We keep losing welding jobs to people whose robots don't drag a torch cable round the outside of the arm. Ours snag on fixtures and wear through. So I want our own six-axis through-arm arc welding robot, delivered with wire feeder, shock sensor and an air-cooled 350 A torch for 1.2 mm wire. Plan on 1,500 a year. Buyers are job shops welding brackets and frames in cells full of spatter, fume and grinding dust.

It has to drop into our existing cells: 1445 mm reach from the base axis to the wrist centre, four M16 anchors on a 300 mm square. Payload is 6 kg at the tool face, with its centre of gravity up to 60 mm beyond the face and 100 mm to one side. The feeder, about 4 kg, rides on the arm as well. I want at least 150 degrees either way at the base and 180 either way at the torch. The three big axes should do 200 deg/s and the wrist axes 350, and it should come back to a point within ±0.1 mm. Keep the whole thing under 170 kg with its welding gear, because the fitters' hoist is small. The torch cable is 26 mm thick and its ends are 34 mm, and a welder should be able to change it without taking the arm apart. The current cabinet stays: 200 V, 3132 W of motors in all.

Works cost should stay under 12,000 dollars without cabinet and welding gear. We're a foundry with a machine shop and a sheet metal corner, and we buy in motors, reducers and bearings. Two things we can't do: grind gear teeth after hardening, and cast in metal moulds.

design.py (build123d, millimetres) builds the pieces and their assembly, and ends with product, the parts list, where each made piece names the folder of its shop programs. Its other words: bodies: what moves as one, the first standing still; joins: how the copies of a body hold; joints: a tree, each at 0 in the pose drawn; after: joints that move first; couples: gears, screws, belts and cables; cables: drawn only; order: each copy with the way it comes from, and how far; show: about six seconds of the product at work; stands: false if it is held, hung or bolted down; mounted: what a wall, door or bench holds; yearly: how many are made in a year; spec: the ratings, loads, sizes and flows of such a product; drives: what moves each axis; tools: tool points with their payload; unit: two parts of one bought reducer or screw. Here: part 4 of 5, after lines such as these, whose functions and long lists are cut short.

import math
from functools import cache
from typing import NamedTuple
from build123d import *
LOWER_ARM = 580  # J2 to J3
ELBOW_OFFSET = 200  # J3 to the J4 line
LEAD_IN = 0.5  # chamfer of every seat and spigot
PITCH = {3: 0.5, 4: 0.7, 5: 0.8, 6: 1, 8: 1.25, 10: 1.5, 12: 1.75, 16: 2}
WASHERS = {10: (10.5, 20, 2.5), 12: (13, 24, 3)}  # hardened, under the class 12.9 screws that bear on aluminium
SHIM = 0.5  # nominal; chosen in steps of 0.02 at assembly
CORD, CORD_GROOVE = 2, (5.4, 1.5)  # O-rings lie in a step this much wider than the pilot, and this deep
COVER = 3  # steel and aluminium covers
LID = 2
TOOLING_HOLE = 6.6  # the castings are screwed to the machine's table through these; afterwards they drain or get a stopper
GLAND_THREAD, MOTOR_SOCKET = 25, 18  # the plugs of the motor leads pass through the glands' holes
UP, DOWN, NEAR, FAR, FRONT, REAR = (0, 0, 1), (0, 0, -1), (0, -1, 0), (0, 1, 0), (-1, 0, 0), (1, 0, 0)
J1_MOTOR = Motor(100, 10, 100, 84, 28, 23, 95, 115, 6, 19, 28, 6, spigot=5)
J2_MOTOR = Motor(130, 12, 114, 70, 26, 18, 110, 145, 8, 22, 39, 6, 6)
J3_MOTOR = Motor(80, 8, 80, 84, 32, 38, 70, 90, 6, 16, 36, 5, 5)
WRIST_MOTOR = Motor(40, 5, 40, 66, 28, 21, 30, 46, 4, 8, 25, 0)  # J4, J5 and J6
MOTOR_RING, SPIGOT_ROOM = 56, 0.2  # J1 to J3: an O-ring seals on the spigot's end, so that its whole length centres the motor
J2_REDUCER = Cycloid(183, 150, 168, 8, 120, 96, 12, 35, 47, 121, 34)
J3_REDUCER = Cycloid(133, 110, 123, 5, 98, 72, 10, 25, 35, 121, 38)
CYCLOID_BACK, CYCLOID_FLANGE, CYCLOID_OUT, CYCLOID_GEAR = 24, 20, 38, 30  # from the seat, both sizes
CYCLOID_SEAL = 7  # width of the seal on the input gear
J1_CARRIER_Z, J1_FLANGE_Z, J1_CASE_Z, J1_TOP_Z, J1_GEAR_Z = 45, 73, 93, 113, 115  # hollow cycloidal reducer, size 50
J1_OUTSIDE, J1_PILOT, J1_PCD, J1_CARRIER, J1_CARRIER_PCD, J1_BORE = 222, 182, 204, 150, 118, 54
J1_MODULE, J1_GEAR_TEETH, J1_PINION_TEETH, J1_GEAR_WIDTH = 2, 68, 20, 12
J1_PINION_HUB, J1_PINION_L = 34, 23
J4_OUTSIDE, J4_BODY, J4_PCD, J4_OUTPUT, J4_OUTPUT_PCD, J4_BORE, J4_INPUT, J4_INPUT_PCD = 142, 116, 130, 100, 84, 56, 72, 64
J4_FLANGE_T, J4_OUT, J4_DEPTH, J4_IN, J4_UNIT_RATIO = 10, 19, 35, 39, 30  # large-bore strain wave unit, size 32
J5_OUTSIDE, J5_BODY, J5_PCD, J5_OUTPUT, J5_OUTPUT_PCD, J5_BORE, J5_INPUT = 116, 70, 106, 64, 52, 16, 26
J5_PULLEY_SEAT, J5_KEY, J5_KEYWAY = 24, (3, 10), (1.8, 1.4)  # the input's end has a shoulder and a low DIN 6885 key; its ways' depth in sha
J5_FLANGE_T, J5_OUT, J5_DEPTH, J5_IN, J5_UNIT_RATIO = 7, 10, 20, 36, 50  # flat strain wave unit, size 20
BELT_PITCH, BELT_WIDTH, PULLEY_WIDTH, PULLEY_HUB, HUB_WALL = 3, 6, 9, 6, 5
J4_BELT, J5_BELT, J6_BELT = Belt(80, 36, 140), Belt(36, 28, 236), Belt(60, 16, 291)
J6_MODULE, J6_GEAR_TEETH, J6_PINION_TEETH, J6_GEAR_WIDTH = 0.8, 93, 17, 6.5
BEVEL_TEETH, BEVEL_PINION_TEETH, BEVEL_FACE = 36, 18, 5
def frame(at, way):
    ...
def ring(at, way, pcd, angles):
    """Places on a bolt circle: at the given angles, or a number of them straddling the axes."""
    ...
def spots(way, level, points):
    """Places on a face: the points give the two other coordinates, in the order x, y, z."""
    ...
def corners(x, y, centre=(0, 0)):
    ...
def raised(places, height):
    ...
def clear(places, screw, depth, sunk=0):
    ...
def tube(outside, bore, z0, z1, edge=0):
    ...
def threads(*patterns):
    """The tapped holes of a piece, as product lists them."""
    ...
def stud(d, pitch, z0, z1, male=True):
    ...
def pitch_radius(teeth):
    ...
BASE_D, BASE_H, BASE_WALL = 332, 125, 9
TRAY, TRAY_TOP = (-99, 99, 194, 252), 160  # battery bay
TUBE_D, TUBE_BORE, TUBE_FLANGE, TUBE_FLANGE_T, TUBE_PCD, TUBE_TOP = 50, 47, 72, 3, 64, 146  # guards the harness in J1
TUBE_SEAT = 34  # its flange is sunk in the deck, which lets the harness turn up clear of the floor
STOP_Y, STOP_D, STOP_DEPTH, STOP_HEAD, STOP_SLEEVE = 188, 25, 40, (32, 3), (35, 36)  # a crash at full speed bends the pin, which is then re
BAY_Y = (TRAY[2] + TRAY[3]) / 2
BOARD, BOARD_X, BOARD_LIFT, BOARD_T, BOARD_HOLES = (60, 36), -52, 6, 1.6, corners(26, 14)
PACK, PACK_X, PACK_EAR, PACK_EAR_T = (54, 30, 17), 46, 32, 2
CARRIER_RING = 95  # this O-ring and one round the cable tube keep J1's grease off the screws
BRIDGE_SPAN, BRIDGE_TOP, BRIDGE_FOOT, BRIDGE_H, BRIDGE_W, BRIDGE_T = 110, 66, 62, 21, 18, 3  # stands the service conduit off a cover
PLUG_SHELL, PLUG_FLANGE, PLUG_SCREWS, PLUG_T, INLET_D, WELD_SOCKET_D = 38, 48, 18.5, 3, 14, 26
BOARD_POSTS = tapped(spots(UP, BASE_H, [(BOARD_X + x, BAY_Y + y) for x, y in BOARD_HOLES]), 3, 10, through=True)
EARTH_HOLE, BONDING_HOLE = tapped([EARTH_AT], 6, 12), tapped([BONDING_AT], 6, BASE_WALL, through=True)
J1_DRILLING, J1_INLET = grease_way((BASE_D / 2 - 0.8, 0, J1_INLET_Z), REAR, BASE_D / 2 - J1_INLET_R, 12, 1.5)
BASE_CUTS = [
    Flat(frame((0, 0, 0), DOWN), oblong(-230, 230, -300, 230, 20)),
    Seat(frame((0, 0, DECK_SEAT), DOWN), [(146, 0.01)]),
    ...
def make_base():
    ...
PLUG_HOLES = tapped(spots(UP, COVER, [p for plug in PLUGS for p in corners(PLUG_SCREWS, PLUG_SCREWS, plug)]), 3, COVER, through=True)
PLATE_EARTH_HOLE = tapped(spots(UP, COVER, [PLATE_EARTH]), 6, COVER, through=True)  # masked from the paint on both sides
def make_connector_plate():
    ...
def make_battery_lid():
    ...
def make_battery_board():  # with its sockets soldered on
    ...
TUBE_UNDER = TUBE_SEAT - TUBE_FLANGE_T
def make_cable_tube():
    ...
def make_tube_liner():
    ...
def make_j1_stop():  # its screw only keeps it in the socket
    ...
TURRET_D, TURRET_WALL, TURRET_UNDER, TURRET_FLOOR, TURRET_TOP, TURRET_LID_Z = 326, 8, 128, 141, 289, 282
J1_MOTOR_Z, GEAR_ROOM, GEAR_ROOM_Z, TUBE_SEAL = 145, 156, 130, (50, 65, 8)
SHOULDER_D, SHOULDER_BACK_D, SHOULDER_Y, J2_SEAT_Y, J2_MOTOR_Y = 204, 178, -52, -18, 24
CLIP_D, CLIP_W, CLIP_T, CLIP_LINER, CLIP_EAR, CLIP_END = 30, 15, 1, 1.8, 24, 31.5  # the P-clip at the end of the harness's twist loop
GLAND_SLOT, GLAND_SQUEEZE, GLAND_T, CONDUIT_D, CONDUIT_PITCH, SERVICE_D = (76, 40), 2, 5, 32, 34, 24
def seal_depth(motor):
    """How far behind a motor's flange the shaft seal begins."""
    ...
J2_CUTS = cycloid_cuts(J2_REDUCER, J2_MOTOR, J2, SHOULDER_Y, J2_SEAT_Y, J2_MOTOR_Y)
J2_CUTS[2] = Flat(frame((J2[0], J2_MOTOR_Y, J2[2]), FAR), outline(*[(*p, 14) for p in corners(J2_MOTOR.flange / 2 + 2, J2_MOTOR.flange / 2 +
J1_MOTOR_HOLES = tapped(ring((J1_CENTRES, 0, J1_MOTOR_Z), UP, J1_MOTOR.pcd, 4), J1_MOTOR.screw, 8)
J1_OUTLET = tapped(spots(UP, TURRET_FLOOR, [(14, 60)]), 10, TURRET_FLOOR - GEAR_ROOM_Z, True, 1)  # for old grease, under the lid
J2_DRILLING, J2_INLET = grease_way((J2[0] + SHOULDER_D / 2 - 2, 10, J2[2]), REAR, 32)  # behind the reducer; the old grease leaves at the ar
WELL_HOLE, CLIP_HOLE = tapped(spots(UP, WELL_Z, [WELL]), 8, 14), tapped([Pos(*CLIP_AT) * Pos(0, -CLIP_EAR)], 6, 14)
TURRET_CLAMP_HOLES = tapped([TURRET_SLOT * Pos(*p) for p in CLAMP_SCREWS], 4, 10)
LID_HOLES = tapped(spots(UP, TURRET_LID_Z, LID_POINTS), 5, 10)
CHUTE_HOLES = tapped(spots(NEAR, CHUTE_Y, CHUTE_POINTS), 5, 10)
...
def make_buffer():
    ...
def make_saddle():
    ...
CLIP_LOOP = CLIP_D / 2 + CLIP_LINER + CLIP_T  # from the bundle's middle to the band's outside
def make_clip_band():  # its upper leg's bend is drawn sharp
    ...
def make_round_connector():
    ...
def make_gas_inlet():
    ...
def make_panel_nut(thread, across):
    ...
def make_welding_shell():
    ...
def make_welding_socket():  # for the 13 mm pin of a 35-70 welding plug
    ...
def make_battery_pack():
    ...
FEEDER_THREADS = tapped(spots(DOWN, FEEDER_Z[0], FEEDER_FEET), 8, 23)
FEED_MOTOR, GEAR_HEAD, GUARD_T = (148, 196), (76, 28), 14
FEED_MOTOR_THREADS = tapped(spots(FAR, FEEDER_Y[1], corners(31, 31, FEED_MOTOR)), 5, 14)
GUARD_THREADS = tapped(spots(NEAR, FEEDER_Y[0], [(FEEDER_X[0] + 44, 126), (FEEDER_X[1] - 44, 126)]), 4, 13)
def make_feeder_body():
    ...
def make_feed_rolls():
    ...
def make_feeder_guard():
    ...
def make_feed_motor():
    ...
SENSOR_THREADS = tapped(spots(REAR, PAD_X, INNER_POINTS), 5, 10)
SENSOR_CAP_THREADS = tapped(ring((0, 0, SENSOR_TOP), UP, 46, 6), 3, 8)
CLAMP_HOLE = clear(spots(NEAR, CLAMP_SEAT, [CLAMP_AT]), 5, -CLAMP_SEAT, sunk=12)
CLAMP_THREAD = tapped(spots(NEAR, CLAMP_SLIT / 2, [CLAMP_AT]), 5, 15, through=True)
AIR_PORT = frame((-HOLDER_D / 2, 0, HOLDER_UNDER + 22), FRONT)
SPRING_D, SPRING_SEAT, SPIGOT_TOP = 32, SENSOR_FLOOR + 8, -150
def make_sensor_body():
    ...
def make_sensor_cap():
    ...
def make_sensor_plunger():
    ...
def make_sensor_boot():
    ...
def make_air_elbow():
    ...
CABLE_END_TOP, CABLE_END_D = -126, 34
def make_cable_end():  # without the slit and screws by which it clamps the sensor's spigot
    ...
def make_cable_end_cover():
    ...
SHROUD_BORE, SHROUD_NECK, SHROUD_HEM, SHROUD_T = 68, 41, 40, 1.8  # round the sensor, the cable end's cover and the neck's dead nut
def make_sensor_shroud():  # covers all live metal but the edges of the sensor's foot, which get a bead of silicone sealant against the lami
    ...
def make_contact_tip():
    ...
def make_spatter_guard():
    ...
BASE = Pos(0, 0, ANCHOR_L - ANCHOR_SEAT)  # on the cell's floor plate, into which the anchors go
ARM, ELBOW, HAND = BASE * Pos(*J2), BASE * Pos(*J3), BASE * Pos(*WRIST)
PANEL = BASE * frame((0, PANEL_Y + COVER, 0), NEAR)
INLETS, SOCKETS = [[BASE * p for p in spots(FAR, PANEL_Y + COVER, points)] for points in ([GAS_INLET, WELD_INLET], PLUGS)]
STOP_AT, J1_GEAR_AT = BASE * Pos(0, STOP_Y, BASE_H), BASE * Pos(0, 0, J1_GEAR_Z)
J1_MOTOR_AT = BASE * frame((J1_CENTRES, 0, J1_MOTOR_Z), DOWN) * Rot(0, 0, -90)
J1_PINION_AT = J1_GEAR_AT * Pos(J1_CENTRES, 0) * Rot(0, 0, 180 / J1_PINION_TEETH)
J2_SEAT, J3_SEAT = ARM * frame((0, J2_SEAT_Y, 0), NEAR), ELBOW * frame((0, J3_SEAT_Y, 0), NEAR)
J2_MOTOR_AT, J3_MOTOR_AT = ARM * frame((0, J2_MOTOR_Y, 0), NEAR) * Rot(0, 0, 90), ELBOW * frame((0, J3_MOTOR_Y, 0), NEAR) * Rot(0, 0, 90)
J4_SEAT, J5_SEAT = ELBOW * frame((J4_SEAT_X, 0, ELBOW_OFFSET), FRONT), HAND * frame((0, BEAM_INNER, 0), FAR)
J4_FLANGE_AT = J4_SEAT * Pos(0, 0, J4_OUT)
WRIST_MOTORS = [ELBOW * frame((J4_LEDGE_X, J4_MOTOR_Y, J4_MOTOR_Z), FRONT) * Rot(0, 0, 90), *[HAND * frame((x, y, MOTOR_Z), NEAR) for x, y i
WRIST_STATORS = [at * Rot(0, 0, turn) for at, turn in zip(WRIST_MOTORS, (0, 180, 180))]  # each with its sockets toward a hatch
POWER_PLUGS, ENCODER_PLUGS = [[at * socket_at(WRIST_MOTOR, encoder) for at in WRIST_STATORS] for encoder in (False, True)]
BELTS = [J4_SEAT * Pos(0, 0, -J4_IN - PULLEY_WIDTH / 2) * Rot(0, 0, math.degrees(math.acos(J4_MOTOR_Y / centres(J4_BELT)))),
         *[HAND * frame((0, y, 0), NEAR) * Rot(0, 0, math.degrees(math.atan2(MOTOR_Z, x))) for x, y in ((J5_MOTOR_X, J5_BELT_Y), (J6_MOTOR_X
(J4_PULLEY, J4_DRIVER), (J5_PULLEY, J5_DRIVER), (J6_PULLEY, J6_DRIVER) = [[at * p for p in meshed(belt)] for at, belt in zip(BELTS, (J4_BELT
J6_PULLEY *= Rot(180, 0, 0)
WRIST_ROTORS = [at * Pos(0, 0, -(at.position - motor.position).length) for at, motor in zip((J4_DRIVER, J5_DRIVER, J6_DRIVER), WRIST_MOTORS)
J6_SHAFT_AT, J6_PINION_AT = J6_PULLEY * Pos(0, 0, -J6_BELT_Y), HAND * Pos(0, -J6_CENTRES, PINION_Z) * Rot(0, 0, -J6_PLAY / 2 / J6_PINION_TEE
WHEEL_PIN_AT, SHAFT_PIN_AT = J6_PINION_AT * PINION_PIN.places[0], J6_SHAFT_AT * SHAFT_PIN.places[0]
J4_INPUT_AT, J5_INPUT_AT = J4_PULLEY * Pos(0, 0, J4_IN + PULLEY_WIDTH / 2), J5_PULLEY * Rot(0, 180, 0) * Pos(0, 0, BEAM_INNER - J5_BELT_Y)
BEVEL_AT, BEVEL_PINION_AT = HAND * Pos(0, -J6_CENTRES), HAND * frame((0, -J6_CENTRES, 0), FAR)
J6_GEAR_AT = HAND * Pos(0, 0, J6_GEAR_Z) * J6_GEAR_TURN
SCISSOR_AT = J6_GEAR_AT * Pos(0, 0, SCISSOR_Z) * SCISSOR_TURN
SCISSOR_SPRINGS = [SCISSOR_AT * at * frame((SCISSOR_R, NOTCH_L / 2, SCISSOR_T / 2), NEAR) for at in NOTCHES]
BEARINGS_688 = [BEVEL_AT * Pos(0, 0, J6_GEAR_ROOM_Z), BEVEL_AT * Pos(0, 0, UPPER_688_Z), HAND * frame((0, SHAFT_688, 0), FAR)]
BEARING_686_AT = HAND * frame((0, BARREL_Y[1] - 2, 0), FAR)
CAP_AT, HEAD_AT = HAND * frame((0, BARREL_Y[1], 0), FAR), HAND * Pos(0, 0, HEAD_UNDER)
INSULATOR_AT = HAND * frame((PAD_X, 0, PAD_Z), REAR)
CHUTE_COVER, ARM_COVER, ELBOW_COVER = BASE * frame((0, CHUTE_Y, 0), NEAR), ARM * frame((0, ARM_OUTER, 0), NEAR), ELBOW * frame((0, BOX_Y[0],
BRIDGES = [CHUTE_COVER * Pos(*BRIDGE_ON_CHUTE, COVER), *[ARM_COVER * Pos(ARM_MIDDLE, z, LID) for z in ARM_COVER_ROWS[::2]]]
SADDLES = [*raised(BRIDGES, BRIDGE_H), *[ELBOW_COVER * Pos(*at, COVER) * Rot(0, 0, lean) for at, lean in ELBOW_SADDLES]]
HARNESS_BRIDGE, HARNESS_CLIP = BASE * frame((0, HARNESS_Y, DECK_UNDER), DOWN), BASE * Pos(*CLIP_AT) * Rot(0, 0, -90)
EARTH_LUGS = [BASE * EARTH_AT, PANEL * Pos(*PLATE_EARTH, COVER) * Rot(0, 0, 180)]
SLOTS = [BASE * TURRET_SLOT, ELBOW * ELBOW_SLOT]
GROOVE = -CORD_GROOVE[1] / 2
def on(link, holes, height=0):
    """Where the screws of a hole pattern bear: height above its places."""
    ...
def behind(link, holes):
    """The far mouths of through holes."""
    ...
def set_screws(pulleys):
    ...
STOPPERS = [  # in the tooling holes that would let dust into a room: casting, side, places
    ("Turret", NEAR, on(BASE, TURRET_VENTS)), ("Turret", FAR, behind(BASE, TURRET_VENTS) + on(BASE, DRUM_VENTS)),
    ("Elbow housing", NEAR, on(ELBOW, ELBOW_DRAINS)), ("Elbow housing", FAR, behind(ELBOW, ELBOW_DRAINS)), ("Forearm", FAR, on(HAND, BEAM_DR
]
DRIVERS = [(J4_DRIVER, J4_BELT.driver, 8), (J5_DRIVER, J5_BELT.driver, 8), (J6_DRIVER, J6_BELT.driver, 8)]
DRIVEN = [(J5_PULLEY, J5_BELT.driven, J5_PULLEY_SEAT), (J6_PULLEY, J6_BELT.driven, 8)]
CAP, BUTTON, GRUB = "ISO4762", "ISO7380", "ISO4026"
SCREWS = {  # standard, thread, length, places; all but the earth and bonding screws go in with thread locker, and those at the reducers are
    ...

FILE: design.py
    "J1 gear screw": (CAP, 5, 14, on(J1_GEAR_AT, J1_GEAR_HOLES)),
    "J1 pinion screw": (GRUB, 5, 6, on(J1_PINION_AT, J1_PINION_SCREW, J1_MOTOR.shaft / 2 + 6 - J1_PINION_HUB / 2)),
    "J1 motor screw": (CAP, 6, 16, on(BASE, J1_MOTOR_HOLES, J1_MOTOR.flange_t)),
    "Harness clip screw": (CAP, 6, 14, on(BASE, CLIP_HOLE, 2 * CLIP_T)),
    "Turret lid screw": (BUTTON, 5, 10, on(BASE, LID_HOLES, LID)),
    "Chute cover screw": (CAP, 5, 12, on(BASE, CHUTE_HOLES, COVER)),
    "Chute bridge screw": (BUTTON, 5, 14, on(BRIDGES[0], BRIDGE_FEET)),
    "Conduit clamp screw": (BUTTON, 4, 10, on(BASE, TURRET_CLAMP_HOLES, LID) + on(ELBOW, ELBOW_CLAMP_HOLES, LID)),
    "J2 case screw": (CAP, 8, 35, on(BASE, J2_CUTS[-2], CYCLOID_FLANGE)),
    "J2 motor screw": (CAP, 8, 20, on(BASE, J2_CUTS[-1], J2_MOTOR.flange_t)),
    "J2 draw bolt": (CAP, 6, 45, raised([J2_SEAT], CYCLOID_GEAR)),
    "J2 hub screw": (CAP, 12, 40, on(ARM, J2_HUB_HOLES, WASHERS[12][2])),
    "J3 hub screw": (CAP, 10, 30, on(ARM, J3_HUB_HOLES, WASHERS[10][2])),
    "Cleat screw": (CAP, 4, 14, [ARM_COVER * Pos(*p, 2 * LID) for p in CLEAT_POINTS]),
    "Arm cover screw": (CAP, 5, 12, [ARM_COVER * Pos(x, z, LID + BRIDGE_T * (z != ARM_COVER_ROWS[1])) for x, z in ARM_COVER_POINTS]),
    "Saddle screw": (BUTTON, 3, 5, [at * Pos(x, 0, SADDLE_T) for at in SADDLES for x in (-SADDLE_SPAN / 2, SADDLE_SPAN / 2)]),
    "J3 case screw": (CAP, 5, 30, on(ELBOW, J3_CUTS[-2], CYCLOID_FLANGE)),
    "J3 motor screw": (CAP, 6, 16, on(ELBOW, J3_CUTS[-1], J3_MOTOR.flange_t)),
    "J3 draw bolt": (CAP, 5, 45, raised([J3_SEAT], CYCLOID_GEAR)),
    "J4 case screw": (CAP, 5, 20, on(ELBOW, J4_CASE_HOLES, J4_FLANGE_T)),
    "J4 pulley screw": (CAP, 3, 14, on(J4_INPUT_AT, J4_INPUT_THREADS, PULLEY_WIDTH)),
    "Wrist motor screw": (CAP, 4, 10, [at * p for at in WRIST_MOTORS for p in ring((0, 0, -WRIST_MOTOR.flange_t), DOWN, WRIST_MOTOR.pcd, 4)]),
    "Motor plate screw": (CAP, 5, 12, [at * Pos(0, y, PLATE_T) for at in WRIST_MOTORS for y in (-PLATE_SLOT_Y, PLATE_SLOT_Y)]),
    "Pulley screw": (GRUB, 4, 5, set_screws(DRIVERS + DRIVEN)),
    "J4 cover screw": (BUTTON, 4, 8, on(ELBOW, POUCH_HOLES, LID)),
    "J4 plug cover screw": (BUTTON, 4, 8, on(ELBOW, J4_HATCH_HOLES, LID)),
    "Elbow cover screw": (CAP, 5, 10, on(ELBOW, ELBOW_HOLES, COVER)),
    "Feeder bracket screw": (CAP, 6, 20, on(ELBOW, FEEDER_HOLES, SHELF_T)),
    "Feeder screw": (CAP, 8, 25, on(ELBOW, FEEDER_THREADS, SHELF_T)),
    "Feed motor screw": (CAP, 5, 40, on(ELBOW, FEED_MOTOR_THREADS, GEAR_HEAD[1])),
    "Guard screw": (BUTTON, 4, 25, on(ELBOW, GUARD_THREADS, GUARD_T)),
    "J4 flange screw": (CAP, 5, 14, on(J4_FLANGE_AT, ADAPTER_HOLES)),
    "Root screw": (CAP, 8, 30, [HAND * p for p in spots(FRONT, ROOT_X - ROOT_T, corners(ROOT_SCREW, ROOT_SCREW))]),
    "J5 case screw": (CAP, 4, 14, on(HAND, J5_CASE_HOLES)),
    "Forearm cover screw": (CAP, 4, 10, on(HAND, BEAM_HOLES, COVER)),
    "Wrist plug cover screw": (BUTTON, 4, 8, on(HAND, ROOF_HATCH_HOLES, LID)),
    "J5 output screw": (CAP, 4, 12, on(HAND, J5_OUTPUT_HOLES)),
    "Wrist cap screw": (BUTTON, 4, 12, on(HAND, CAP_HOLES, CAP_T)),
    "Wrist plate screw": (BUTTON, 3, 5, on(HAND, WRIST_PLATE_HOLES, WRIST_PLATE[2])),
    "Wrist head screw": (CAP, 4, 35, on(HEAD_AT, HEAD_BORES)),
    "Port screw": (GRUB, 4, 6, on(HAND, LINE_UP_PORT)),
    "J6 gear screw": (CAP, 3, 20, on(J6_GEAR_AT, J6_GEAR_HOLES, RETAINER_T)),
    "Bracket screw": (CAP, 5, 16, on(HAND, FLANGE_HOLES, RING_T)),
    "Insulator screw": (CAP, 5, 16, on(HAND, WEB_HOLES)),
    "Sensor screw": (CAP, 5, 16, on(INSULATOR_AT, INSULATOR_CUTS[1])),
    "Sensor cap screw": (CAP, 3, 12, on(HAND, SENSOR_CAP_THREADS, SENSOR_CAP)),
    "Neck clamp screw": (CAP, 5, 20, on(HAND, CLAMP_HOLE)),
}


def screws(name):
    standard, d, length, places = SCREWS[name]
    screw = {CAP: make_cap_screw, BUTTON: make_button_screw, GRUB: make_set_screw}[standard](d, length)
    return [place * screw for place in places]


def copies(piece, *places):
    return [place * piece for place in places]


if __name__ == "__main__":
    assembly = Compound(children=[
        BASE * make_base(),  # Base-1
        STOP_AT * make_j1_stop(),  # J1 stop-1
        STOP_AT * tube(STOP_SLEEVE[0], STOP_D, 0, STOP_SLEEVE[1], 1),  # J1 stop sleeve-1
        *copies(make_earth_lug(), *EARTH_LUGS),  # Earth lug
        *copies(make_serrated_washer(), *raised(EARTH_LUGS, LUG_T), *on(BASE, BONDING_HOLE)),  # Serrated washer
        EARTH_LUGS[1] * Pos(0, 0, LUG_T + SERRATED_T) * make_lock_nut(6),  # Earth nut-1
        *copies(tube(6, 3.2, 0, BOARD_LIFT), *on(BASE, BOARD_POSTS)),  # Board spacer
        BASE * Pos(BOARD_X, BAY_Y, BASE_H + BOARD_LIFT) * make_battery_board(),  # Battery board-1
        BASE * Pos(PACK_X, BAY_Y, BASE_H) * make_battery_pack(),  # Battery pack-1
        BASE * Pos(0, 0, TRAY_TOP) * make_battery_lid(),  # Battery lid-1
        PANEL * make_connector_plate(),  # Connector plate-1
        SOCKETS[0] * make_round_connector(),  # Power socket-1
        SOCKETS[1] * make_round_connector(),  # Encoder socket-1
        INLETS[0] * make_gas_inlet(),  # Gas inlet-1
        INLETS[0] * Pos(0, 0, -COVER) * make_panel_nut(INLET_D, 19),  # Inlet nut-1
        INLETS[1] * make_welding_socket(),  # Welding socket-1
        INLETS[1] * make_welding_shell(),  # Welding socket shell-1
        INLETS[1] * Pos(0, 0, -COVER) * make_panel_nut(WELD_SOCKET_D, 32),  # Welding socket nut-1
        BASE * Pos(0, 0, TUBE_UNDER) * make_cable_tube(),  # Cable tube-1
        *copies(make_tube_liner(), BASE * frame((0, 0, TUBE_UNDER), DOWN), BASE * Pos(0, 0, TUBE_TOP)),  # Tube liner
        BASE * Pos(0, 0, TUBE_SEAT - GROOVE) * make_o_ring(TUBE_D),  # Cable tube O-ring-1
        BASE * Pos(0, 0, J1_CARRIER_Z + GROOVE) * make_o_ring(CARRIER_RING),  # J1 carrier O-ring-1
        BASE * make_j1_carrier(),  # J1 reducer carrier-1
        BASE * make_j1_case(),  # J1 reducer case-1
        BASE * make_j1_input(),  # J1 reducer input-1
        J1_GEAR_AT * make_j1_centre_gear(),  # J1 centre gear-1
        J1_PINION_AT * make_j1_pinion(),  # J1 pinion-1
        J1_MOTOR_AT * make_motor_stator(J1_MOTOR),  # J1 motor stator-1
        J1_MOTOR_AT * Rot(0, 0, 90 - 180 / J1_PINION_TEETH) * make_motor_rotor(J1_MOTOR),  # J1 motor rotor-1
        J1_MOTOR_AT * make_motor_brake(J1_MOTOR),  # J1 motor brake-1
        J1_MOTOR_AT * make_motor_encoder(J1_MOTOR),  # J1 motor encoder-1
        BASE * Pos(0, 0, J1_CASE_Z - GROOVE) * make_o_ring(J1_PILOT),  # J1 case O-ring-1
        J1_MOTOR_AT * Pos(0, 0, J1_MOTOR.spigot - GROOVE) * make_o_ring(MOTOR_RING),  # J1 motor O-ring-1

        BASE * frame((0, 0, GEAR_ROOM_Z + TUBE_SEAL[2]), DOWN) * make_shaft_seal(TUBE_SEAL),  # J1 tube seal-1
        BASE * make_turret(),  # Turret-1
        HARNESS_CLIP * make_clip_band(),  # Harness clip band-1
        HARNESS_CLIP * frame((0, 0, CLIP_LOOP), FAR) * tube(CLIP_D + 2 * CLIP_LINER, CLIP_D, -CLIP_W / 2 - 1, CLIP_W / 2 + 1),  # Harness clip liner-1
        BASE * Pos(0, 0, TURRET_LID_Z) * make_turret_lid(),  # Turret lid-1
        CHUTE_COVER * make_chute_cover(),  # Chute cover-1
        *copies(make_lock_nut(5), *behind(CHUTE_COVER, CHUTE_BRIDGE_HOLES)),  # Chute bridge nut
        on(BASE, SERVICE_HOLE)[0] * tube(SERVICE_HOLE.d + 0.6, SERVICE_D - 1, -28, 12, 0.3),  # Service sleeve-1
        *copies(tube(TOOLING_HOLE + 0.4, 0, -7, -1, LEAD_IN), *[p for *_, places in STOPPERS for p in places]),  # Stopper
        on(BASE, J2_GLAND)[0] * make_cable_gland(),  # J2 cable gland-1
        *copies(make_conduit_gland(), *raised(SLOTS, -GLAND_T)),  # Conduit gland
        *copies(make_conduit_clamp(), *[at * Rot(0, 0, turn) for at in SLOTS for turn in (0, 180)]),  # Conduit clamp
        J2_SEAT * make_cycloid_case(J2_REDUCER),  # J2 reducer case-1
        J2_SEAT * make_cycloid_output(J2_REDUCER),  # J2 reducer output-1
        J2_SEAT * Rot(0, 0, 90) * make_cycloid_input(J2_REDUCER, J2_MOTOR, J2_MOTOR_Y - J2_SEAT_Y),  # J2 reducer input gear-1
        J2_MOTOR_AT * make_motor_stator(J2_MOTOR),  # J2 motor stator-1
        J2_MOTOR_AT * make_motor_rotor(J2_MOTOR),  # J2 motor rotor-1
        J2_MOTOR_AT * make_motor_brake(J2_MOTOR),  # J2 motor brake-1
        J2_MOTOR_AT * make_motor_encoder(J2_MOTOR),  # J2 motor encoder-1
        J2_SEAT * Pos(0, 0, GROOVE) * make_o_ring(J2_REDUCER.pilot),  # J2 case O-ring-1
        J2_MOTOR_AT * Pos(0, 0, J2_MOTOR.spigot - GROOVE) * make_o_ring(MOTOR_RING),  # J2 motor O-ring-1
        J2_MOTOR_AT * Pos(0, 0, seal_depth(J2_MOTOR)) * make_shaft_seal((J2_REDUCER.shank, J2_REDUCER.seal, CYCLOID_SEAL)),  # J2 shaft seal-1
        ARM * make_lower_arm(),  # Lower arm-1
        *copies(make_buffer(), *on(ARM, BUFFER_HOLES), *on(BASE, WELL_HOLE)),  # Buffer
        on(BASE, J1_INLET)[0] * make_taper_plug(12, 1.5, 10),  # J1 inlet plug-1
        *copies(make_taper_plug(10, 1, 8), *on(BASE, J1_OUTLET), *on(BASE, J2_INLET), *on(ARM, GREASE_HOLES), *on(ELBOW, J3_INLET), *on(HAND, WRIST_VENT)),  # Grease plug
        *copies(make_washer(12), *on(ARM, J2_HUB_HOLES)),  # J2 hub washer
        *copies(make_washer(10), *on(ARM, J3_HUB_HOLES)),  # J3 hub washer
        *copies(make_o_ring(HUB_RING), *[ARM * frame((0, y + GROOVE, z), FAR) for y, z in ((J2_OUT_Y, 0), (J3_OUT_Y, LOWER_ARM))]),  # Hub O-ring
        ARM_COVER * make_arm_cover(),  # Arm cover-1
        ARM_COVER * Pos(ARM_MIDDLE, CLEAT_Z, LID) * make_cleat_strap(),  # Cleat strap-1
        ARM * Pos(ARM_MIDDLE, ARM_OUTER, CLEAT_Z - CLEAT[2] / 2) * make_conduit_cleat(),  # Conduit cleat-1
        *copies(make_conduit_bridge(), *BRIDGES, HARNESS_BRIDGE),  # Conduit bridge
        *copies(make_saddle(), *SADDLES),  # Saddle
        J3_SEAT * make_cycloid_case(J3_REDUCER),  # J3 reducer case-1
        J3_SEAT * make_cycloid_output(J3_REDUCER),  # J3 reducer output-1
        J3_SEAT * Rot(0, 0, 90) * make_cycloid_input(J3_REDUCER, J3_MOTOR, J3_MOTOR_Y - J3_SEAT_Y),  # J3 reducer input gear-1
        J3_MOTOR_AT * make_motor_stator(J3_MOTOR),  # J3 motor stator-1
        J3_MOTOR_AT * make_motor_rotor(J3_MOTOR),  # J3 motor rotor-1
        J3_MOTOR_AT * make_motor_brake(J3_MOTOR),  # J3 motor brake-1
        J3_MOTOR_AT * make_motor_encoder(J3_MOTOR),  # J3 motor encoder-1
        J3_SEAT * Pos(0, 0, GROOVE) * make_o_ring(J3_REDUCER.pilot),  # J3 case O-ring-1
        J3_MOTOR_AT * Pos(0, 0, J3_MOTOR.spigot - GROOVE) * make_o_ring(MOTOR_RING),  # J3 motor O-ring-1
        J3_MOTOR_AT * Pos(0, 0, seal_depth(J3_MOTOR)) * make_shaft_seal((J3_REDUCER.shank, J3_REDUCER.seal, CYCLOID_SEAL)),  # J3 shaft seal-1
        ELBOW * make_elbow_housing(),  # Elbow housing-1
        ELBOW_COVER * make_elbow_cover(),  # Elbow cover-1
        ELBOW * frame((POUCH_FRONT - LID, 0, 0), REAR) * make_j4_cover(),  # J4 cover-1
        ELBOW * frame((0, J4_HATCH_Y + LID, 0), NEAR) * make_j4_plug_cover(),  # J4 plug cover-1
        ELBOW * frame((BOX_REAR, 0, ELBOW_OFFSET), REAR) * make_rear_bush(),  # Rear bush-1
        *copies(make_cable_gland(), *on(ELBOW, J3_GLAND), *on(HAND, WRIST_GLAND)),  # Cable gland
        ELBOW * make_feeder_bracket(),  # Feeder bracket-1
        ELBOW * make_feeder_body(),  # Feeder body-1
        ELBOW * make_feeder_guard(),  # Feeder guard-1
        ELBOW * make_feed_rolls(),  # Feed rolls-1
        ELBOW * spots(FAR, FEEDER_Y[1], [FEED_MOTOR])[0] * make_feed_motor(),  # Feed motor-1
        J4_SEAT * wave_housing(J4_OUTSIDE, J4_FLANGE_T, J4_BODY, J4_DEPTH, J4_OUTPUT, J4_INPUT, clear(ring((0, 0, J4_FLANGE_T), UP, J4_PCD, 12), 5, J4_FLANGE_T)),  # J4 reducer housing-1
        J4_SEAT * wave_part(J4_OUTPUT, J4_BORE, 2, J4_OUT, J4_OUTPUT_THREADS),  # J4 reducer output-1
        J4_INPUT_AT * wave_part(J4_INPUT, J4_BORE, -J4_IN, 1.5, J4_INPUT_THREADS),  # J4 reducer input-1
        *copies(make_motor_stator(WRIST_MOTOR), *WRIST_STATORS),  # Wrist motor stator
        *copies(make_motor_rotor(WRIST_MOTOR), *WRIST_ROTORS),  # Wrist motor rotor
        *copies(make_motor_brake(WRIST_MOTOR), *WRIST_STATORS),  # Wrist motor brake
        *copies(make_motor_encoder(WRIST_MOTOR), *WRIST_STATORS),  # Wrist motor encoder
        *copies(make_angle_plug(), *POWER_PLUGS),  # Wrist power plug
        *copies(make_angle_plug(), *ENCODER_PLUGS),  # Wrist encoder plug
        *copies(make_motor_plate(), *WRIST_MOTORS),  # Motor plate
        J4_PULLEY * make_pulley(J4_BELT.driven, J4_BORE),  # J4 pulley-1
        J4_DRIVER * make_pulley(*DRIVERS[0][1:], flanges=1),  # J4 motor pulley-1
        BELTS[0] * make_belt(J4_BELT),  # J4 belt-1
        J4_FLANGE_AT * make_j4_flange(),  # J4 flange-1
        J4_FLANGE_AT * Pos(0, 0, ADAPTER_T + SPIGOT_L) * make_j4_sleeve(),  # J4 sleeve-1
        HAND * make_forearm(),  # Forearm-1
        HAND * frame((0, BEAM_OUTER, 0), NEAR) * make_forearm_cover(),  # Forearm cover-1
        HAND * Pos(0, 0, ROOF_HATCH_Z) * make_wrist_plug_cover(),  # Wrist plug cover-1
        J5_SEAT * wave_housing(J5_OUTSIDE, J5_FLANGE_T, J5_BODY, J5_DEPTH, J5_OUTPUT, J5_INPUT, J5_CASE_THREADS),  # J5 reducer housing-1
        J5_SEAT * wave_part(J5_OUTPUT, J5_INPUT + 0.6, 2, J5_OUT, J5_OUTPUT_THREADS),  # J5 reducer output-1
        J5_INPUT_AT * make_j5_input(),  # J5 reducer input-1
        J5_INPUT_AT * J5_KEY_AT * make_j5_key(),  # J5 key-1
        J5_PULLEY * make_pulley(*DRIVEN[0][1:]),  # J5 pulley-1
        J5_DRIVER * make_pulley(*DRIVERS[1][1:]),  # J5 motor pulley-1
        BELTS[1] * make_belt(J5_BELT),  # J5 belt-1
        J6_PULLEY * make_pulley(*DRIVEN[1][1:]),  # J6 pulley-1
        J6_DRIVER * make_pulley(*DRIVERS[2][1:]),  # J6 motor pulley-1
        BELTS[2] * make_belt(J6_BELT),  # J6 belt-1
        J6_SHAFT_AT * make_j6_shaft(),  # J6 shaft-1
        HAND * frame((0, SHAFT_SEAL_Y, 0), FAR) * make_shaft_seal(SHAFT_SEAL),  # J6 shaft seal-1
        BEARINGS_688[2] * tube(BEARING_688[1] - 0.1, 12, -SHIM, 0),  # J6 shaft shim-1
        BEARINGS_688[2] * Pos(0, 0, -SHIM - CIRCLIP_T) * make_circlip(),  # J6 shaft circlip-1
        *copies(tube(10, 8.05, 0, SHIM), *[BEVEL_AT * Pos(0, 0, z) for z in WHEEL_SHIMS]),  # Bevel wheel shim
        BEVEL_PINION_AT * make_bevel_gear(BEVEL_PINION_TEETH, BEVEL_PINION_AT.inverse() * SHAFT_PIN_AT, SHAFT_PIN.d),  # Bevel pinion-1
        BEVEL_AT * make_bevel_gear(BEVEL_TEETH, BEVEL_AT.inverse() * WHEEL_PIN_AT, PINION_PIN.d),  # Bevel wheel-1
        SHAFT_PIN_AT * Pos(0, 0, 2) * make_spring_pin(SHAFT_PIN.d, 12),  # Bevel pinion pin-1
        WHEEL_PIN_AT * Pos(0, 0, 2) * make_spring_pin(PINION_PIN.d, 12),  # Bevel wheel pin-1
        J6_PINION_AT * make_j6_pinion(),  # J6 pinion-1
        *copies(make_inner_ring(BEARING_688), *BEARINGS_688),  # Bearing 688 inner
        *copies(make_outer_ring(BEARING_688), *BEARINGS_688),  # Bearing 688 outer
        BEARING_686_AT * make_inner_ring(BEARING_686),  # Bearing 686 inner-1
        BEARING_686_AT * make_outer_ring(BEARING_686),  # Bearing 686 outer-1
        HAND * make_wrist_housing(),  # Wrist housing-1
        CAP_AT * make_wrist_cap(),  # Wrist cap-1
        HAND * frame((0, BARREL_Y[0], WRIST_PLATE_Z), NEAR) * make_wrist_plate(),  # Wrist plate-1
        on(HAND, FILLER_HOLE)[0] * tube(22, 18.2, 0, 1.5),  # Filler ring-1
        on(HAND, FILLER_HOLE, 1.5)[0] * make_screw_plug(18, 1.5, 12, 23, 4, 8, 7.5),  # Filler plug-1
        HEAD_AT * make_wrist_head(),  # Wrist head-1
        HAND * Pos(0, 0, J6_BEARING_Z) * make_roller_ring(True),  # J6 bearing outer-1
        HAND * Pos(0, 0, J6_BEARING_Z) * make_roller_ring(False),  # J6 bearing inner-1
        HEAD_AT * make_shaft_seal(J6_LOWER_SEAL),  # J6 lower seal-1
        HAND * frame((0, 0, J6_SEAL_Z + J6_UPPER_SEAL[2]), DOWN) * make_shaft_seal(J6_UPPER_SEAL),  # J6 upper seal-1
        J6_GEAR_AT * make_j6_gear(),  # J6 gear-1
        SCISSOR_AT * make_j6_scissor_gear(),  # J6 scissor gear-1
        *copies(make_spring_pin(*SCISSOR_PIN), *on(J6_GEAR_AT, SCISSOR_PIN_HOLES, SCISSOR_T - 0.2)),  # Scissor pin
        *copies(make_scissor_spring(), *SCISSOR_SPRINGS),  # Scissor spring
        J6_GEAR_AT * Pos(0, 0, J6_GEAR_L) * make_j6_retainer(),  # J6 retainer-1
        HAND * make_hollow_flange(),  # Hollow flange-1
        on(HAND, FLANGE_DOWEL, -7)[0] * tube(5, 0, 0, 14, 0.4),  # Flange dowel-1
        HAND * make_torch_bracket(),  # Torch bracket-1
        INSULATOR_AT * make_sensor_insulator(),  # Sensor insulator-1
        *copies(tube(INSERT[0], 5, -INSERT[2], 0, 0.3), *on(INSULATOR_AT, INSULATOR_CUTS[0])),  # Insulator insert
        *copies(tube(DOWEL[0], 0, 0, DOWEL[1], 0.4), *[at for holes in INSULATOR_CUTS[2:] for at in on(INSULATOR_AT, holes, -holes.depth)]),  # Insulator dowel
        HAND * make_sensor_body(),  # Sensor body-1
        HAND * make_sensor_cap(),  # Sensor cap-1
        HAND * Pos(0, 0, SPRING_SEAT) * tube(SPRING_D, SPRING_D - 8, 0, SENSOR_TOP - SPRING_SEAT),  # Sensor spring-1
        HAND * make_sensor_plunger(),  # Sensor plunger-1
        HAND * make_sensor_boot(),  # Sensor boot-1
        HAND * AIR_PORT * make_air_elbow(),  # Air elbow-1
        HAND * make_cable_end(),  # Torch cable end-1
        HAND * make_cable_end_cover(),  # Cable end cover-1
        HAND * make_sensor_shroud(),  # Sensor shroud-1
        HAND * make_torch_neck(),  # Torch neck-1
        HAND * neck_tube(CONDUCTOR[0] + 2 * NECK_SLEEVE, CONDUCTOR[0] + 0.05, HOLDER_UNDER, SLEEVE_END),  # Neck sleeve-1
        HAND * make_neck_jacket(),  # Neck jacket-1
        HAND * neck_tube(*LINER, CABLE_END_TOP, TIP_START - TIP_THREAD),  # Wire liner-1
        HAND * make_neck_plug(),  # Neck plug-1
        on(HAND, KEY_HOLE, -KEY_HOLE.depth)[0] * tube(KEY[0], 0, 0, KEY[1], 0.3),  # Neck key-1
        HAND * Pos(0, 0, PLUG_RING + PLUG_GROOVE[1] / 2) * make_o_ring(NECK_RING),  # Neck O-ring-1
        HAND * Pos(0, 0, JACKET_TOP) * make_neck_washer(),  # Neck washer-1
        HAND * Pos(0, 0, JACKET_TOP - NUT_L) * make_neck_nut(),  # Neck nut-1
        HAND * TORCH * make_nozzle_holder(),  # Nozzle holder-1
        HAND * TORCH * make_spatter_guard(),  # Spatter guard-1
        HAND * TORCH * make_tip_holder(),  # Tip holder-1
        HAND * TORCH * Pos(0, 0, TIP_START) * make_contact_tip(),  # Contact tip-1
        HAND * TORCH * make_torch_insulator(),  # Torch insulator-1
        HAND * TORCH * make_nozzle(),  # Nozzle-1
        *screws("Anchor screw"),  # Anchor screw
        *screws("Stop screw"),  # Stop screw
        *screws("Earth screw"),  # Earth screw
        *screws("Earth stud"),  # Earth stud
        *screws("Bonding screw"),  # Bonding screw
        *screws("Harness bridge screw"),  # Harness bridge screw
        *screws("Board screw"),  # Board screw
        *screws("Battery screw"),  # Battery screw
        *screws("Battery lid screw"),  # Battery lid screw
        *screws("Connector screw"),  # Connector screw
        *screws("Connector plate screw"),  # Connector plate screw
        *screws("J1 carrier screw"),  # J1 carrier screw
        *screws("Cable tube screw"),  # Cable tube screw
        *screws("J1 case screw"),  # J1 case screw
        *screws("J1 gear screw"),  # J1 gear screw
        *screws("J1 pinion screw"),  # J1 pinion screw
        *screws("J1 motor screw"),  # J1 motor screw
        *screws("Harness clip screw"),  # Harness clip screw
        *screws("Turret lid screw"),  # Turret lid screw
        *screws("Chute cover screw"),  # Chute cover screw
        *screws("Chute bridge screw"),  # Chute bridge screw
        *screws("Conduit clamp screw"),  # Conduit clamp screw
        *screws("J2 case screw"),  # J2 case screw
        *screws("J2 motor screw"),  # J2 motor screw
        *screws("J2 draw bolt"),  # J2 draw bolt
        *screws("J2 hub screw"),  # J2 hub screw
        *screws("J3 hub screw"),  # J3 hub screw
        *screws("Cleat screw"),  # Cleat screw
        *screws("Arm cover screw"),  # Arm cover screw
        *screws("Saddle screw"),  # Saddle screw
        *screws("J3 case screw"),  # J3 case screw
        *screws("J3 motor screw"),  # J3 motor screw
        *screws("J3 draw bolt"),  # J3 draw bolt
        *screws("J4 case screw"),  # J4 case screw
        *screws("J4 pulley screw"),  # J4 pulley screw
        *screws("Wrist motor screw"),  # Wrist motor screw
        *screws("Motor plate screw"),  # Motor plate screw
        *screws("Pulley screw"),  # Pulley screw
        *screws("J4 cover screw"),  # J4 cover screw
        *screws("J4 plug cover screw"),  # J4 plug cover screw
        *screws("Elbow cover screw"),  # Elbow cover screw
        *screws("Feeder bracket screw"),  # Feeder bracket screw
        *screws("Feeder screw"),  # Feeder screw
        *screws("Feed motor screw"),  # Feed motor screw
        *screws("Guard screw"),  # Guard screw
        *screws("J4 flange screw"),  # J4 flange screw
        *screws("Root screw"),  # Root screw
        *screws("J5 case screw"),  # J5 case screw
        *screws("Forearm cover screw"),  # Forearm cover screw
        *screws("Wrist plug cover screw"),  # Wrist plug cover screw
        *screws("J5 output screw"),  # J5 output screw
        *screws("Wrist cap screw"),  # Wrist cap screw
        *screws("Wrist plate screw"),  # Wrist plate screw
        *screws("Wrist head screw"),  # Wrist head screw
        *screws("Port screw"),  # Port screw
        *screws("J6 gear screw"),  # J6 gear screw
        *screws("Bracket screw"),  # Bracket screw
        *screws("Insulator screw"),  # Insulator screw
        *screws("Sensor screw"),  # Sensor screw
        *screws("Sensor cap screw"),  # Sensor cap screw
        *screws("Neck clamp screw"),  # Neck clamp screw
    ])


# ================================================================ product
RED, BLACK, STEEL = "#9c1a28 paint", "black paint", "bright steel"
IRON, DUCTILE, CAST_AL, AL, AL_SHEET, BRASS, COPPER = "cast iron", "ductile iron", "aluminium A356", "aluminium 6061-T6", "aluminium 5052-H32", "brass C360", "copper"

SHEET, MILD_STEEL, C45, SHAFT_STEEL, GEAR_STEEL = "steel DC01", "mild steel S235", "steel C45", "alloy steel 42CrMo4", "case-hardening steel 16MnCr5"
POM, PTFE, LAMINATE, NBR, FKM = "acetal (POM)", "PTFE", "phenolic laminate", "rubber NBR", "rubber FKM"


def made(name, material, finish, *holes, more=()):
    return {name: {"folder": name.lower().replace(" ", "_"), "material": material, "finish": finish, "threads": threads(*holes) + list(more)}}


def bought(name, what, material, finish, grams, *holes, more=(), **words):
    return {name: {"bought": what, "material": material, "finish": finish, "grams": grams, "threads": threads(*holes) + list(more), **words}}


def servo(name, motor, rating, grams, finish):
    what = f"AC servo motor 200 V {rating}, with 24 V spring brake and absolute encoder"
    return (bought(f"{name} motor stator", what, AL, finish, round(0.52 * grams)) | bought(f"{name} motor brake", what, C45, finish, round(0.22 * grams))
            | bought(f"{name} motor rotor", what, C45, STEEL, round(0.21 * grams), *([draw_bolt_hole(motor)] if motor.draw_bolt else []))
            | bought(f"{name} motor encoder", what, "PBT-GF30", "black plastic", round(0.05 * grams)))


def cycloid(name, unit, what, grams):
    return (bought(f"{name} reducer case", what, "alloy steel", "grey steel", round(0.42 * grams)) | bought(f"{name} reducer input gear", what, "alloy steel", STEEL, round(0.04 * grams))
            | bought(f"{name} reducer output", what, "alloy steel", STEEL, round(0.54 * grams), cycloid_threads(unit)))


def pulley(name, teeth, bore):
    screw = [] if bore == J4_BORE else [pulley_screw(bore)._replace(depth=HUB_WALL)]
    grams = round(0.0027 * math.pi * (pitch_radius(teeth) ** 2 - bore ** 2 / 4) * PULLEY_WIDTH) + 3
    extras = ", one flange" * name.startswith("J4 motor") + f", keyway {J5_KEY[0]}" * (bore == J5_PULLEY_SEAT) + f", register {J4_INPUT} H7" * (bore == J4_BORE)
    return bought(name, f"timing pulley HTD 3M, {teeth} teeth, 6 mm belt, bore {bore}{extras}", AL, "aluminium", grams, *screw)


def belt(name, stage):
    return bought(name, f"timing belt HTD 3M, 6 wide, endless, {stage.teeth * BELT_PITCH} long", "rubber", "black rubber", round(0.04 * stage.teeth), flexible=True)


def bevel(name, teeth, grams):
    _, bore, *_, seat = BEVELS[teeth]
    extras = f", hub counterbored {seat} x {HUB_SINK}" * (seat > bore)
    return bought(name, f"hardened bevel gear with soft hub, lapped in pairs, module {J6_MODULE}, {teeth} teeth, bore {bore}{extras}", GEAR_STEEL, "blackened steel", grams)


def seal(name, size, rubber=NBR):
    return bought(name, "rotary shaft seal {} x {} x {}, type A".format(*size), rubber, "black rubber", round(0.0012 * (size[1] ** 2 - size[0] ** 2) * size[2], 1))


def o_ring(name, bore, rubber=NBR):
    return {name: {"bought": f"ORING {bore}x{CORD}", "material": rubber}}


J1_UNIT = "hollow cycloidal reducer, size 50, 32.54 to 1, 490 N m, with main bearings and lip seal"
J4_UNIT = "strain wave reducer, large-bore hollow unit 32, 30 to 1, 30 N m, with crossed roller bearing and lip seals"
J5_UNIT = "strain wave reducer, flat hollow unit 20, 50 to 1, 17 N m, with crossed roller bearing and lip seals"
J6_ROLLERS = "crossed roller bearing 60 x 90 x 13, split inner ring, 24.3 kN"
TORCH_CABLE = "coaxial torch cable 350 A, its end clamp with cover"
P_CLIP = f"rubber-lined pipe clip DIN 3016-1, {CLIP_D} x {CLIP_W}, steel, for M6"
WELD_SOCKET = "insulated panel socket 35-70 for a 13 mm welding plug, 400 A, M26x1.5"
FEEDER, SENSOR = "four-roll wire feeder with 42 V 80 W gear motor and 24 V gas valve", "mechanical shock sensor with trip switch, 30 N at the tip"

PIECES = [
    made("Base", IRON, RED, *BASE_CUTS), made("J1 stop", C45, "blackened steel"), made("Battery board", "FR4", "green"), made("Battery lid", SHEET, RED),
    made("Connector plate", SHEET, RED, PLUG_HOLES, PLATE_EARTH_HOLE), made("Cable tube", C45, STEEL), made("Tube liner", POM, "white plastic"), made("J1 centre gear", GEAR_STEEL, STEEL),
    made("J1 pinion", GEAR_STEEL, STEEL, J1_PINION_SCREW), made("Turret", DUCTILE, RED, *TURRET_CUTS), made("Turret lid", SHEET, RED),
    made("Chute cover", SHEET, RED), made("Conduit gland", NBR, "black rubber"), made("Conduit clamp", SHEET, BLACK), made("Lower arm", CAST_AL, RED, *ARM_CUTS),
    made("Arm cover", SHEET, RED), made("Cleat strap", SHEET, "zinc steel"), made("Conduit cleat", POM, "black plastic", CLEAT_HOLES),
    made("Conduit bridge", SHEET, RED, BRIDGE_HOLES), made("Elbow housing", CAST_AL, RED, *ELBOW_CUTS), made("Elbow cover", SHEET, RED, ELBOW_SADDLE_HOLES),
    made("J4 cover", SHEET, RED), made("J4 plug cover", SHEET, RED), made("Rear bush", POM, "black plastic"), made("Feeder bracket", MILD_STEEL, "zinc steel"),
    made("Motor plate", MILD_STEEL, "zinc steel", PLATE_HOLES), made("J4 flange", C45, RED, ADAPTER_THREADS), made("J4 sleeve", POM, "black plastic"),
    made("Forearm", CAST_AL, RED, *FOREARM_CUTS), made("Forearm cover", AL_SHEET, RED), made("Wrist plug cover", AL_SHEET, RED),
    made("J6 shaft", SHAFT_STEEL, STEEL), made("J6 pinion", GEAR_STEEL, STEEL),
    made("Wrist housing", CAST_AL, RED, *WRIST_CUTS), made("Wrist cap", AL, RED), made("Wrist head", AL, RED), made("J6 gear", GEAR_STEEL, STEEL),
    made("Hollow flange", SHAFT_STEEL, "blackened steel", FLANGE_HOLES, J6_GEAR_THREADS), made("Torch bracket", CAST_AL, "#d9cfc0 paint"),
    made("Sensor insulator", LAMINATE, "#3a3632 plastic", INSULATOR_CUTS[0]), made("Neck nut", BRASS, "brass"),
    made("Wrist plate", SHEET, RED), made("J6 scissor gear", GEAR_STEEL, STEEL), made("Scissor spring", "spring steel", "oiled spring steel"), made("J6 retainer", SHEET, STEEL),
    made("Torch neck", COPPER, "copper", NECK_THREAD),
    made("Neck jacket", "brass C260", "chrome"), made("Neck plug", BRASS, "brass"), made("Neck washer", LAMINATE, "#3a3632 plastic"),
    made("Tip holder", BRASS, "brass", more=[stud(TIP_HOLDER_D, 1, TIP_HOLDER_START, NECK_END - RELIEF[1]), stud(6, 1, TIP_START, TIP_START - TIP_THREAD - 1, False)]),
    made("Nozzle holder", BRASS, "nickel", more=[stud(NOZZLE_THREAD, 1, NOZZLE_START, INSULATOR_END, False)]), made("Torch insulator", PTFE, "white plastic"),
    made("Nozzle", COPPER, "chrome", more=[stud(NOZZLE_THREAD, 1, NOZZLE_BACK, NOZZLE_START - RELIEF[1])]),
    servo("J1", J1_MOTOR, "900 W, 2.9 N m, oil seal on the shaft", 5200, BLACK), servo("J2", J2_MOTOR, "1200 W, 5.7 N m up to 2000 rpm, 5000 rpm at most", 7000, "#24261f paint"),
    servo("J3", J3_MOTOR, "600 W, 1.9 N m", 3100, "aluminium"), servo("Wrist", WRIST_MOTOR, "150 W, 0.48 N m", 800, BLACK),  # shut in against fume; each sheds its 25 W through its plate and the casting
    bought("Wrist power plug", "angled push-in plug, 6 pins, 250 V 5 A, coded for a motor's power and brake", "PBT-GF30", "#d9731a plastic", 5),
    bought("Wrist encoder plug", "angled push-in plug, 8 pins, 30 V 1 A, coded for an encoder", "PBT-GF30", "#2f6b3a plastic", 5),
    bought("J1 reducer case", J1_UNIT, "alloy steel", "grey steel", 6400), bought("J1 reducer carrier", J1_UNIT, "alloy steel", STEEL, 7400, J1_CARRIER_THREADS),
    bought("J1 reducer input", J1_UNIT, "alloy steel", STEEL, 800, J1_HUB_THREADS),
    cycloid("J2", J2_REDUCER, "cycloidal reducer, size 60, 121 to 1, 600 N m, with main bearings and lip seal", 8900),
    cycloid("J3", J3_REDUCER, "cycloidal reducer, size 25, 121 to 1, 245 N m, with main bearings and lip seal", 3800),
    bought("J4 reducer housing", J4_UNIT, "alloy steel", RED, 1300), bought("J4 reducer output", J4_UNIT, "bearing steel", STEEL, 550, J4_OUTPUT_THREADS),
    bought("J4 reducer input", J4_UNIT, "alloy steel", STEEL, 350, J4_INPUT_THREADS),
    bought("J5 reducer housing", J5_UNIT, "alloy steel", RED, 650, J5_CASE_THREADS), bought("J5 reducer output", J5_UNIT, "bearing steel", STEEL, 160, J5_OUTPUT_THREADS),
    bought("J5 reducer input", J5_UNIT, "alloy steel", STEEL, 85), bought("J5 key", "parallel key DIN6885 A {0} x {0} x {1}, steel C45".format(*J5_KEY), C45, STEEL, 0.66),
    pulley("J4 pulley", J4_BELT.driven, J4_BORE), pulley("J5 pulley", *DRIVEN[0][1:]), pulley("J6 pulley", *DRIVEN[1][1:]),
    *[pulley(f"J{k} motor pulley", teeth, bore) for k, (_, teeth, bore) in enumerate(DRIVERS, 4)],
    belt("J4 belt", J4_BELT), belt("J5 belt", J5_BELT), belt("J6 belt", J6_BELT), bevel("Bevel wheel", BEVEL_TEETH, 22), bevel("Bevel pinion", BEVEL_PINION_TEETH, 8),
    bought("Bevel wheel pin", "slotted spring pin ISO 8752 2.5 x 12, heavy duty, 4.38 kN", "spring steel", "oiled spring steel", 0.27, flexible=True),
    bought("Bevel pinion pin", "slotted spring pin ISO 8752 2 x 12, heavy duty, 2.82 kN", "spring steel", "oiled spring steel", 0.18, flexible=True),
    bought("Scissor pin", "slotted spring pin ISO 8752 3 x 8, heavy duty, 6.32 kN", "spring steel", "oiled spring steel", 0.26, flexible=True),
    {f"Bearing {size} {side}": {"bought": f"BEARING {size}"} for size in (688, 686) for side in ("inner", "outer")},
    bought("J6 bearing outer", J6_ROLLERS, "bearing steel", "ground steel", 173), bought("J6 bearing inner", J6_ROLLERS, "bearing steel", "ground steel", 127),
    seal("J2 shaft seal", (J2_REDUCER.shank, J2_REDUCER.seal, CYCLOID_SEAL), FKM), seal("J3 shaft seal", (J3_REDUCER.shank, J3_REDUCER.seal, CYCLOID_SEAL), FKM),  # their shafts reach 4800 rpm
    seal("J1 tube seal", TUBE_SEAL), seal("J6 lower seal", J6_LOWER_SEAL), seal("J6 upper seal", J6_UPPER_SEAL), seal("J6 shaft seal", SHAFT_SEAL),
    o_ring("J1 case O-ring", J1_PILOT), o_ring("J2 case O-ring", J2_REDUCER.pilot), o_ring("J3 case O-ring", J3_REDUCER.pilot),
    *[o_ring(f"J{k} motor O-ring", MOTOR_RING) for k in (1, 2, 3)],
    o_ring("J1 carrier O-ring", CARRIER_RING), o_ring("Cable tube O-ring", TUBE_D), o_ring("Hub O-ring", HUB_RING), o_ring("Neck O-ring", NECK_RING, FKM),
    *[bought(f"{j} hub washer", "hardened washer {} x {} x {}, 300 HV".format(*WASHERS[screw]), C45, "blackened steel", grams) for j, screw, grams in (("J2", 12, 7.5), ("J3", 10, 4.5))],
    bought("Bevel wheel shim", f"shim ring 8 x 10 x {SHIM}", "spring steel", STEEL, 0.11), bought("J6 shaft shim", f"shim ring 12 x 16 x {SHIM}", "spring steel", STEEL, 0.34),
    bought("J6 shaft circlip", "bore circlip DIN 472 16 x 1, groove 16.8 x 1.1", "spring steel", "blackened steel", 0.6, flexible=True),
    bought("J1 stop sleeve", "urethane spring sleeve 35 x 25 x 36, 90 Shore A", "TPU", "black rubber", 20),
    bought("Serrated washer", "serrated lock washer DIN 6798 A 6.4", "spring steel", "zinc steel", 0.3),
    bought("Stopper", "silicone stopper 7 x 6", "silicone", "#9c1a28 rubber", 0.3), bought("Service sleeve", "rubber cable sleeve 23 x 40", NBR, "black rubber", 5),
    bought("Earth lug", "bare ring terminal 6 mm2, M6", "copper, tinned", "tin", 2.1), {"Earth nut": {"bought": "ISO7040 M6"}, "Chute bridge nut": {"bought": "ISO7040 M5"}},
    bought("Board spacer", "spacer sleeve 3.2 x 6 x 6", "aluminium", "aluminium", 0.3), bought("Battery pack", "lithium battery pack 3.6 V 5 Ah with protection and plug lead", "ABS", "#2a8f8a plastic", 45),
    bought("Power socket", "round flange connector, shell 24, 37 pins, 250 V 23 A", "zinc", "grey steel", 110),
    bought("Encoder socket", "round flange connector, shell 24, 48 pins, 5 A", "zinc", "grey steel", 100),
    bought("Gas inlet", "bulkhead gas coupling M14x1", "brass", "brass", 50, more=[stud(INLET_D, 1, 0, -22)]),
    bought("Welding socket", WELD_SOCKET, "brass", "brass", 50), bought("Welding socket shell", WELD_SOCKET, "PA6-GF30", "black plastic", 17, more=[stud(WELD_SOCKET_D, 1.5, 0, -14)]),
    bought("Welding socket nut", "insulating panel nut M26x1.5", "PA6-GF30", "black plastic", 2.5, more=[stud(WELD_SOCKET_D, 1.5, 0, -5, False)]),
    bought("Inlet nut", "panel nut M14x1", "brass", "brass", 7, more=[stud(INLET_D, 1, 0, -5, False)]),
    *[bought(name, "split cable gland M25x1.5", "PA6", "black plastic", 16, more=[stud(GLAND_THREAD, 1.5, 0, -8)]) for name in ("J2 cable gland", "Cable gland")],
    bought("Buffer", "urethane buffer 30 x 36 with M8 stud", "TPU", "#ece6cf plastic", 34, more=[stud(8, 1.25, 0, -12)]),
    bought("Grease plug", "taper screw plug DIN906 M10x1, steel, hexagon socket 5", MILD_STEEL, "zinc steel", 3.9, more=[stud(10, 1, 0, -8) | {"taper": "1:16"}]),
    bought("J1 inlet plug", "taper screw plug DIN906 M12x1.5, steel, hexagon socket 6", MILD_STEEL, "zinc steel", 6.9, more=[stud(12, 1.5, 0, -10) | {"taper": "1:16"}]),
    bought("Filler ring", "flat sealing ring DIN 7603 18 x 22 x 1.5, copper, for M18", "copper, annealed", "copper", 1.6),
    bought("Filler plug", "screw plug DIN908 M18x1.5, steel, hexagon socket 8", MILD_STEEL, "blackened steel", 30, more=[stud(18, 1.5, -2.25, -12)]),
    bought("Harness clip band", P_CLIP, "steel", "zinc steel", 17), bought("Harness clip liner", P_CLIP, "rubber", "black rubber", 4),
    bought("Saddle", "two-hole conduit saddle 24 mm", "steel", "zinc steel", 12),
    bought("Feeder body", FEEDER, "PA6-GF30", "#2b2c22 plastic", 1700, FEEDER_THREADS, FEED_MOTOR_THREADS, GUARD_THREADS), bought("Feeder guard", FEEDER, "PC", "#ecebe4 plastic", 50),
    bought("Feed rolls", FEEDER, "tool steel", "#55554a paint", 260), bought("Feed motor", FEEDER, "steel", BLACK, 1900),
    bought("Sensor body", SENSOR, "aluminium", "aluminium", 220, SENSOR_THREADS, SENSOR_CAP_THREADS), bought("Sensor cap", SENSOR, "brass", "nickel", 110),
    bought("Sensor spring", SENSOR, "spring steel", "blackened steel", 50), bought("Sensor plunger", SENSOR, "brass", "nickel", 600, CLAMP_THREAD),
    bought("Sensor boot", SENSOR, "rubber", "black rubber", 50), bought("Air elbow", SENSOR, "PA6-GF30", "black plastic", 3),
    bought("Sensor shroud", f"silicone shroud for the shock sensor, moulded to drawing, {SHROUD_T} thick, slit and buttoned", "silicone", "black rubber", 90, flexible=True),
    bought("Torch cable end", TORCH_CABLE, "brass", "nickel", 180), bought("Cable end cover", TORCH_CABLE, "PA6", "#6b5a50 plastic", 13),
    bought("Contact tip", "contact tip M6 x 45 for 1.2 mm wire", "copper", "copper", 13, more=[stud(6, 1, 0, -8)]),
    bought("Wire liner", "steel spiral liner 4 x 2 for 1.2 mm wire, cut to length", "spring steel", STEEL, 22, flexible=True),
    bought("Neck sleeve", f"glass-fibre sleeving {CONDUCTOR[0]} x {NECK_SLEEVE}, silicone coated, 250 C", "silicone", "white rubber", 3, flexible=True),
    bought("Spatter guard", "ceramic spatter guard for a 17 mm gas nozzle", "alumina ceramic", "white", 9),
    bought("Insulator insert", "threaded insert M5 x {2}, outside M{0}x{1}, steel".format(*INSERT), MILD_STEEL, "zinc steel", 2.2,
           more=[stud(*INSERT[:2], 0, -INSERT[2]), stud(5, PITCH[5], 0, -INSERT[2], False)]),
    {"Insulator dowel": {"bought": "ISO2338 {}x{}".format(*DOWEL)}, "Flange dowel": {"bought": "ISO2338 5x14"}, "Neck key": {"bought": "ISO2338 {}x{}".format(*KEY)}},
    {name: {"bought": f"{standard} M{d}x{length}", "finish": "zinc steel" if name.startswith(("Saddle", "Earth", "Bonding", "Wrist plate")) else "blackened steel"} for name, (standard, d, length, _) in SCREWS.items()},
]
COUNTS = ({"Board spacer": 4, "Chute bridge nut": 2, "Hub O-ring": 2, "J2 hub washer": 6, "J3 hub washer": 6, "Scissor pin": len(NOTCHES), "Scissor spring": len(NOTCHES),
           "Tube liner": 2, "Bevel wheel shim": len(WHEEL_SHIMS), "Insulator insert": len(OUTER_POINTS), "Insulator dowel": 2 * len(DOWEL_POINTS)}
          | {name: len(row[3]) for name, row in SCREWS.items()})


def every(*names):
    """All copies of these pieces; a name with its number stands for that copy alone."""
    return [copy for name in names for copy in ([name] if name.rpartition("-")[2].isdigit() else [f"{name}-{k + 1}" for k in range(COUNTS.get(name, 1))])]


def some(name, first, last):
    return [f"{name}-{k}" for k in range(first, last + 1)]


def stoppers(casting, *sides):
    rows = [(name, side) for name, side, places in STOPPERS for _ in places]
    return [f"Stopper-{k}" for k, (name, side) in enumerate(rows, 1) if name == casting and side in (sides or (NEAR, FAR))]


def motor(name, k=1, rotor=True):
    return [f"{name} motor {part}-{k}" for part in ("stator", "brake", "encoder", "rotor")[:3 + rotor]]


def wrist_plugs(*motors):
    return [f"Wrist {lead} plug-{k}" for k in motors for lead in ("power", "encoder")]


def wrist_drive(k):
    """What stands still of the k-th wrist motor."""
    return [*motor("Wrist", k, False), *wrist_plugs(k), f"Motor plate-{k}", *some("Wrist motor screw", 4 * k - 3, 4 * k), *some("Motor plate screw", 2 * k - 1, 2 * k)]


BODIES = {  # the feeder's rolls, the sensor's plunger and the scissor gear move a little of their own, but stand with their link here
    "base": every("Base"),
    "turret": every("Turret", "Turret lid", "Chute cover", "J1 reducer case", "J1 case O-ring", "J1 motor O-ring", "J1 tube seal", "J2 cable gland", "Conduit gland-1", "J2 reducer case",
                    "J2 case O-ring", "J2 motor O-ring", "J2 shaft seal", "Conduit bridge-1", "Saddle-1", "J1 case screw", "J1 motor screw", "Turret lid screw", "Chute cover screw",
                    "Chute bridge screw", "Chute bridge nut", "Service sleeve", "J2 case screw", "J2 motor screw", "Buffer-4", "Harness clip band", "Harness clip liner", "Harness clip screw")
              + some("Conduit clamp", 1, 2) + some("Conduit clamp screw", 1, 4)
              + motor("J1", rotor=False) + motor("J2", rotor=False) + some("Saddle screw", 1, 2) + some("Grease plug", 1, 2) + stoppers("Turret"),
    "J1 gear": every("J1 reducer input", "J1 centre gear", "J1 gear screw"),
    "J1 rotor": every("J1 motor rotor", "J1 pinion", "J1 pinion screw"),
    "J2 rotor": every("J2 motor rotor", "J2 reducer input gear", "J2 draw bolt"),
    "lower arm": every("Lower arm", "J2 reducer output", "J3 reducer output", "Hub O-ring", "Arm cover", "Cleat strap", "Conduit cleat", "J2 hub screw", "J3 hub screw",
                       "J2 hub washer", "J3 hub washer", "Cleat screw", "Arm cover screw")
                 + some("Buffer", 1, 3) + some("Conduit bridge", 2, 3) + some("Saddle", 2, 3) + some("Saddle screw", 3, 6) + some("Grease plug", 3, 4),
    "J3 rotor": every("J3 motor rotor", "J3 reducer input gear", "J3 draw bolt"),
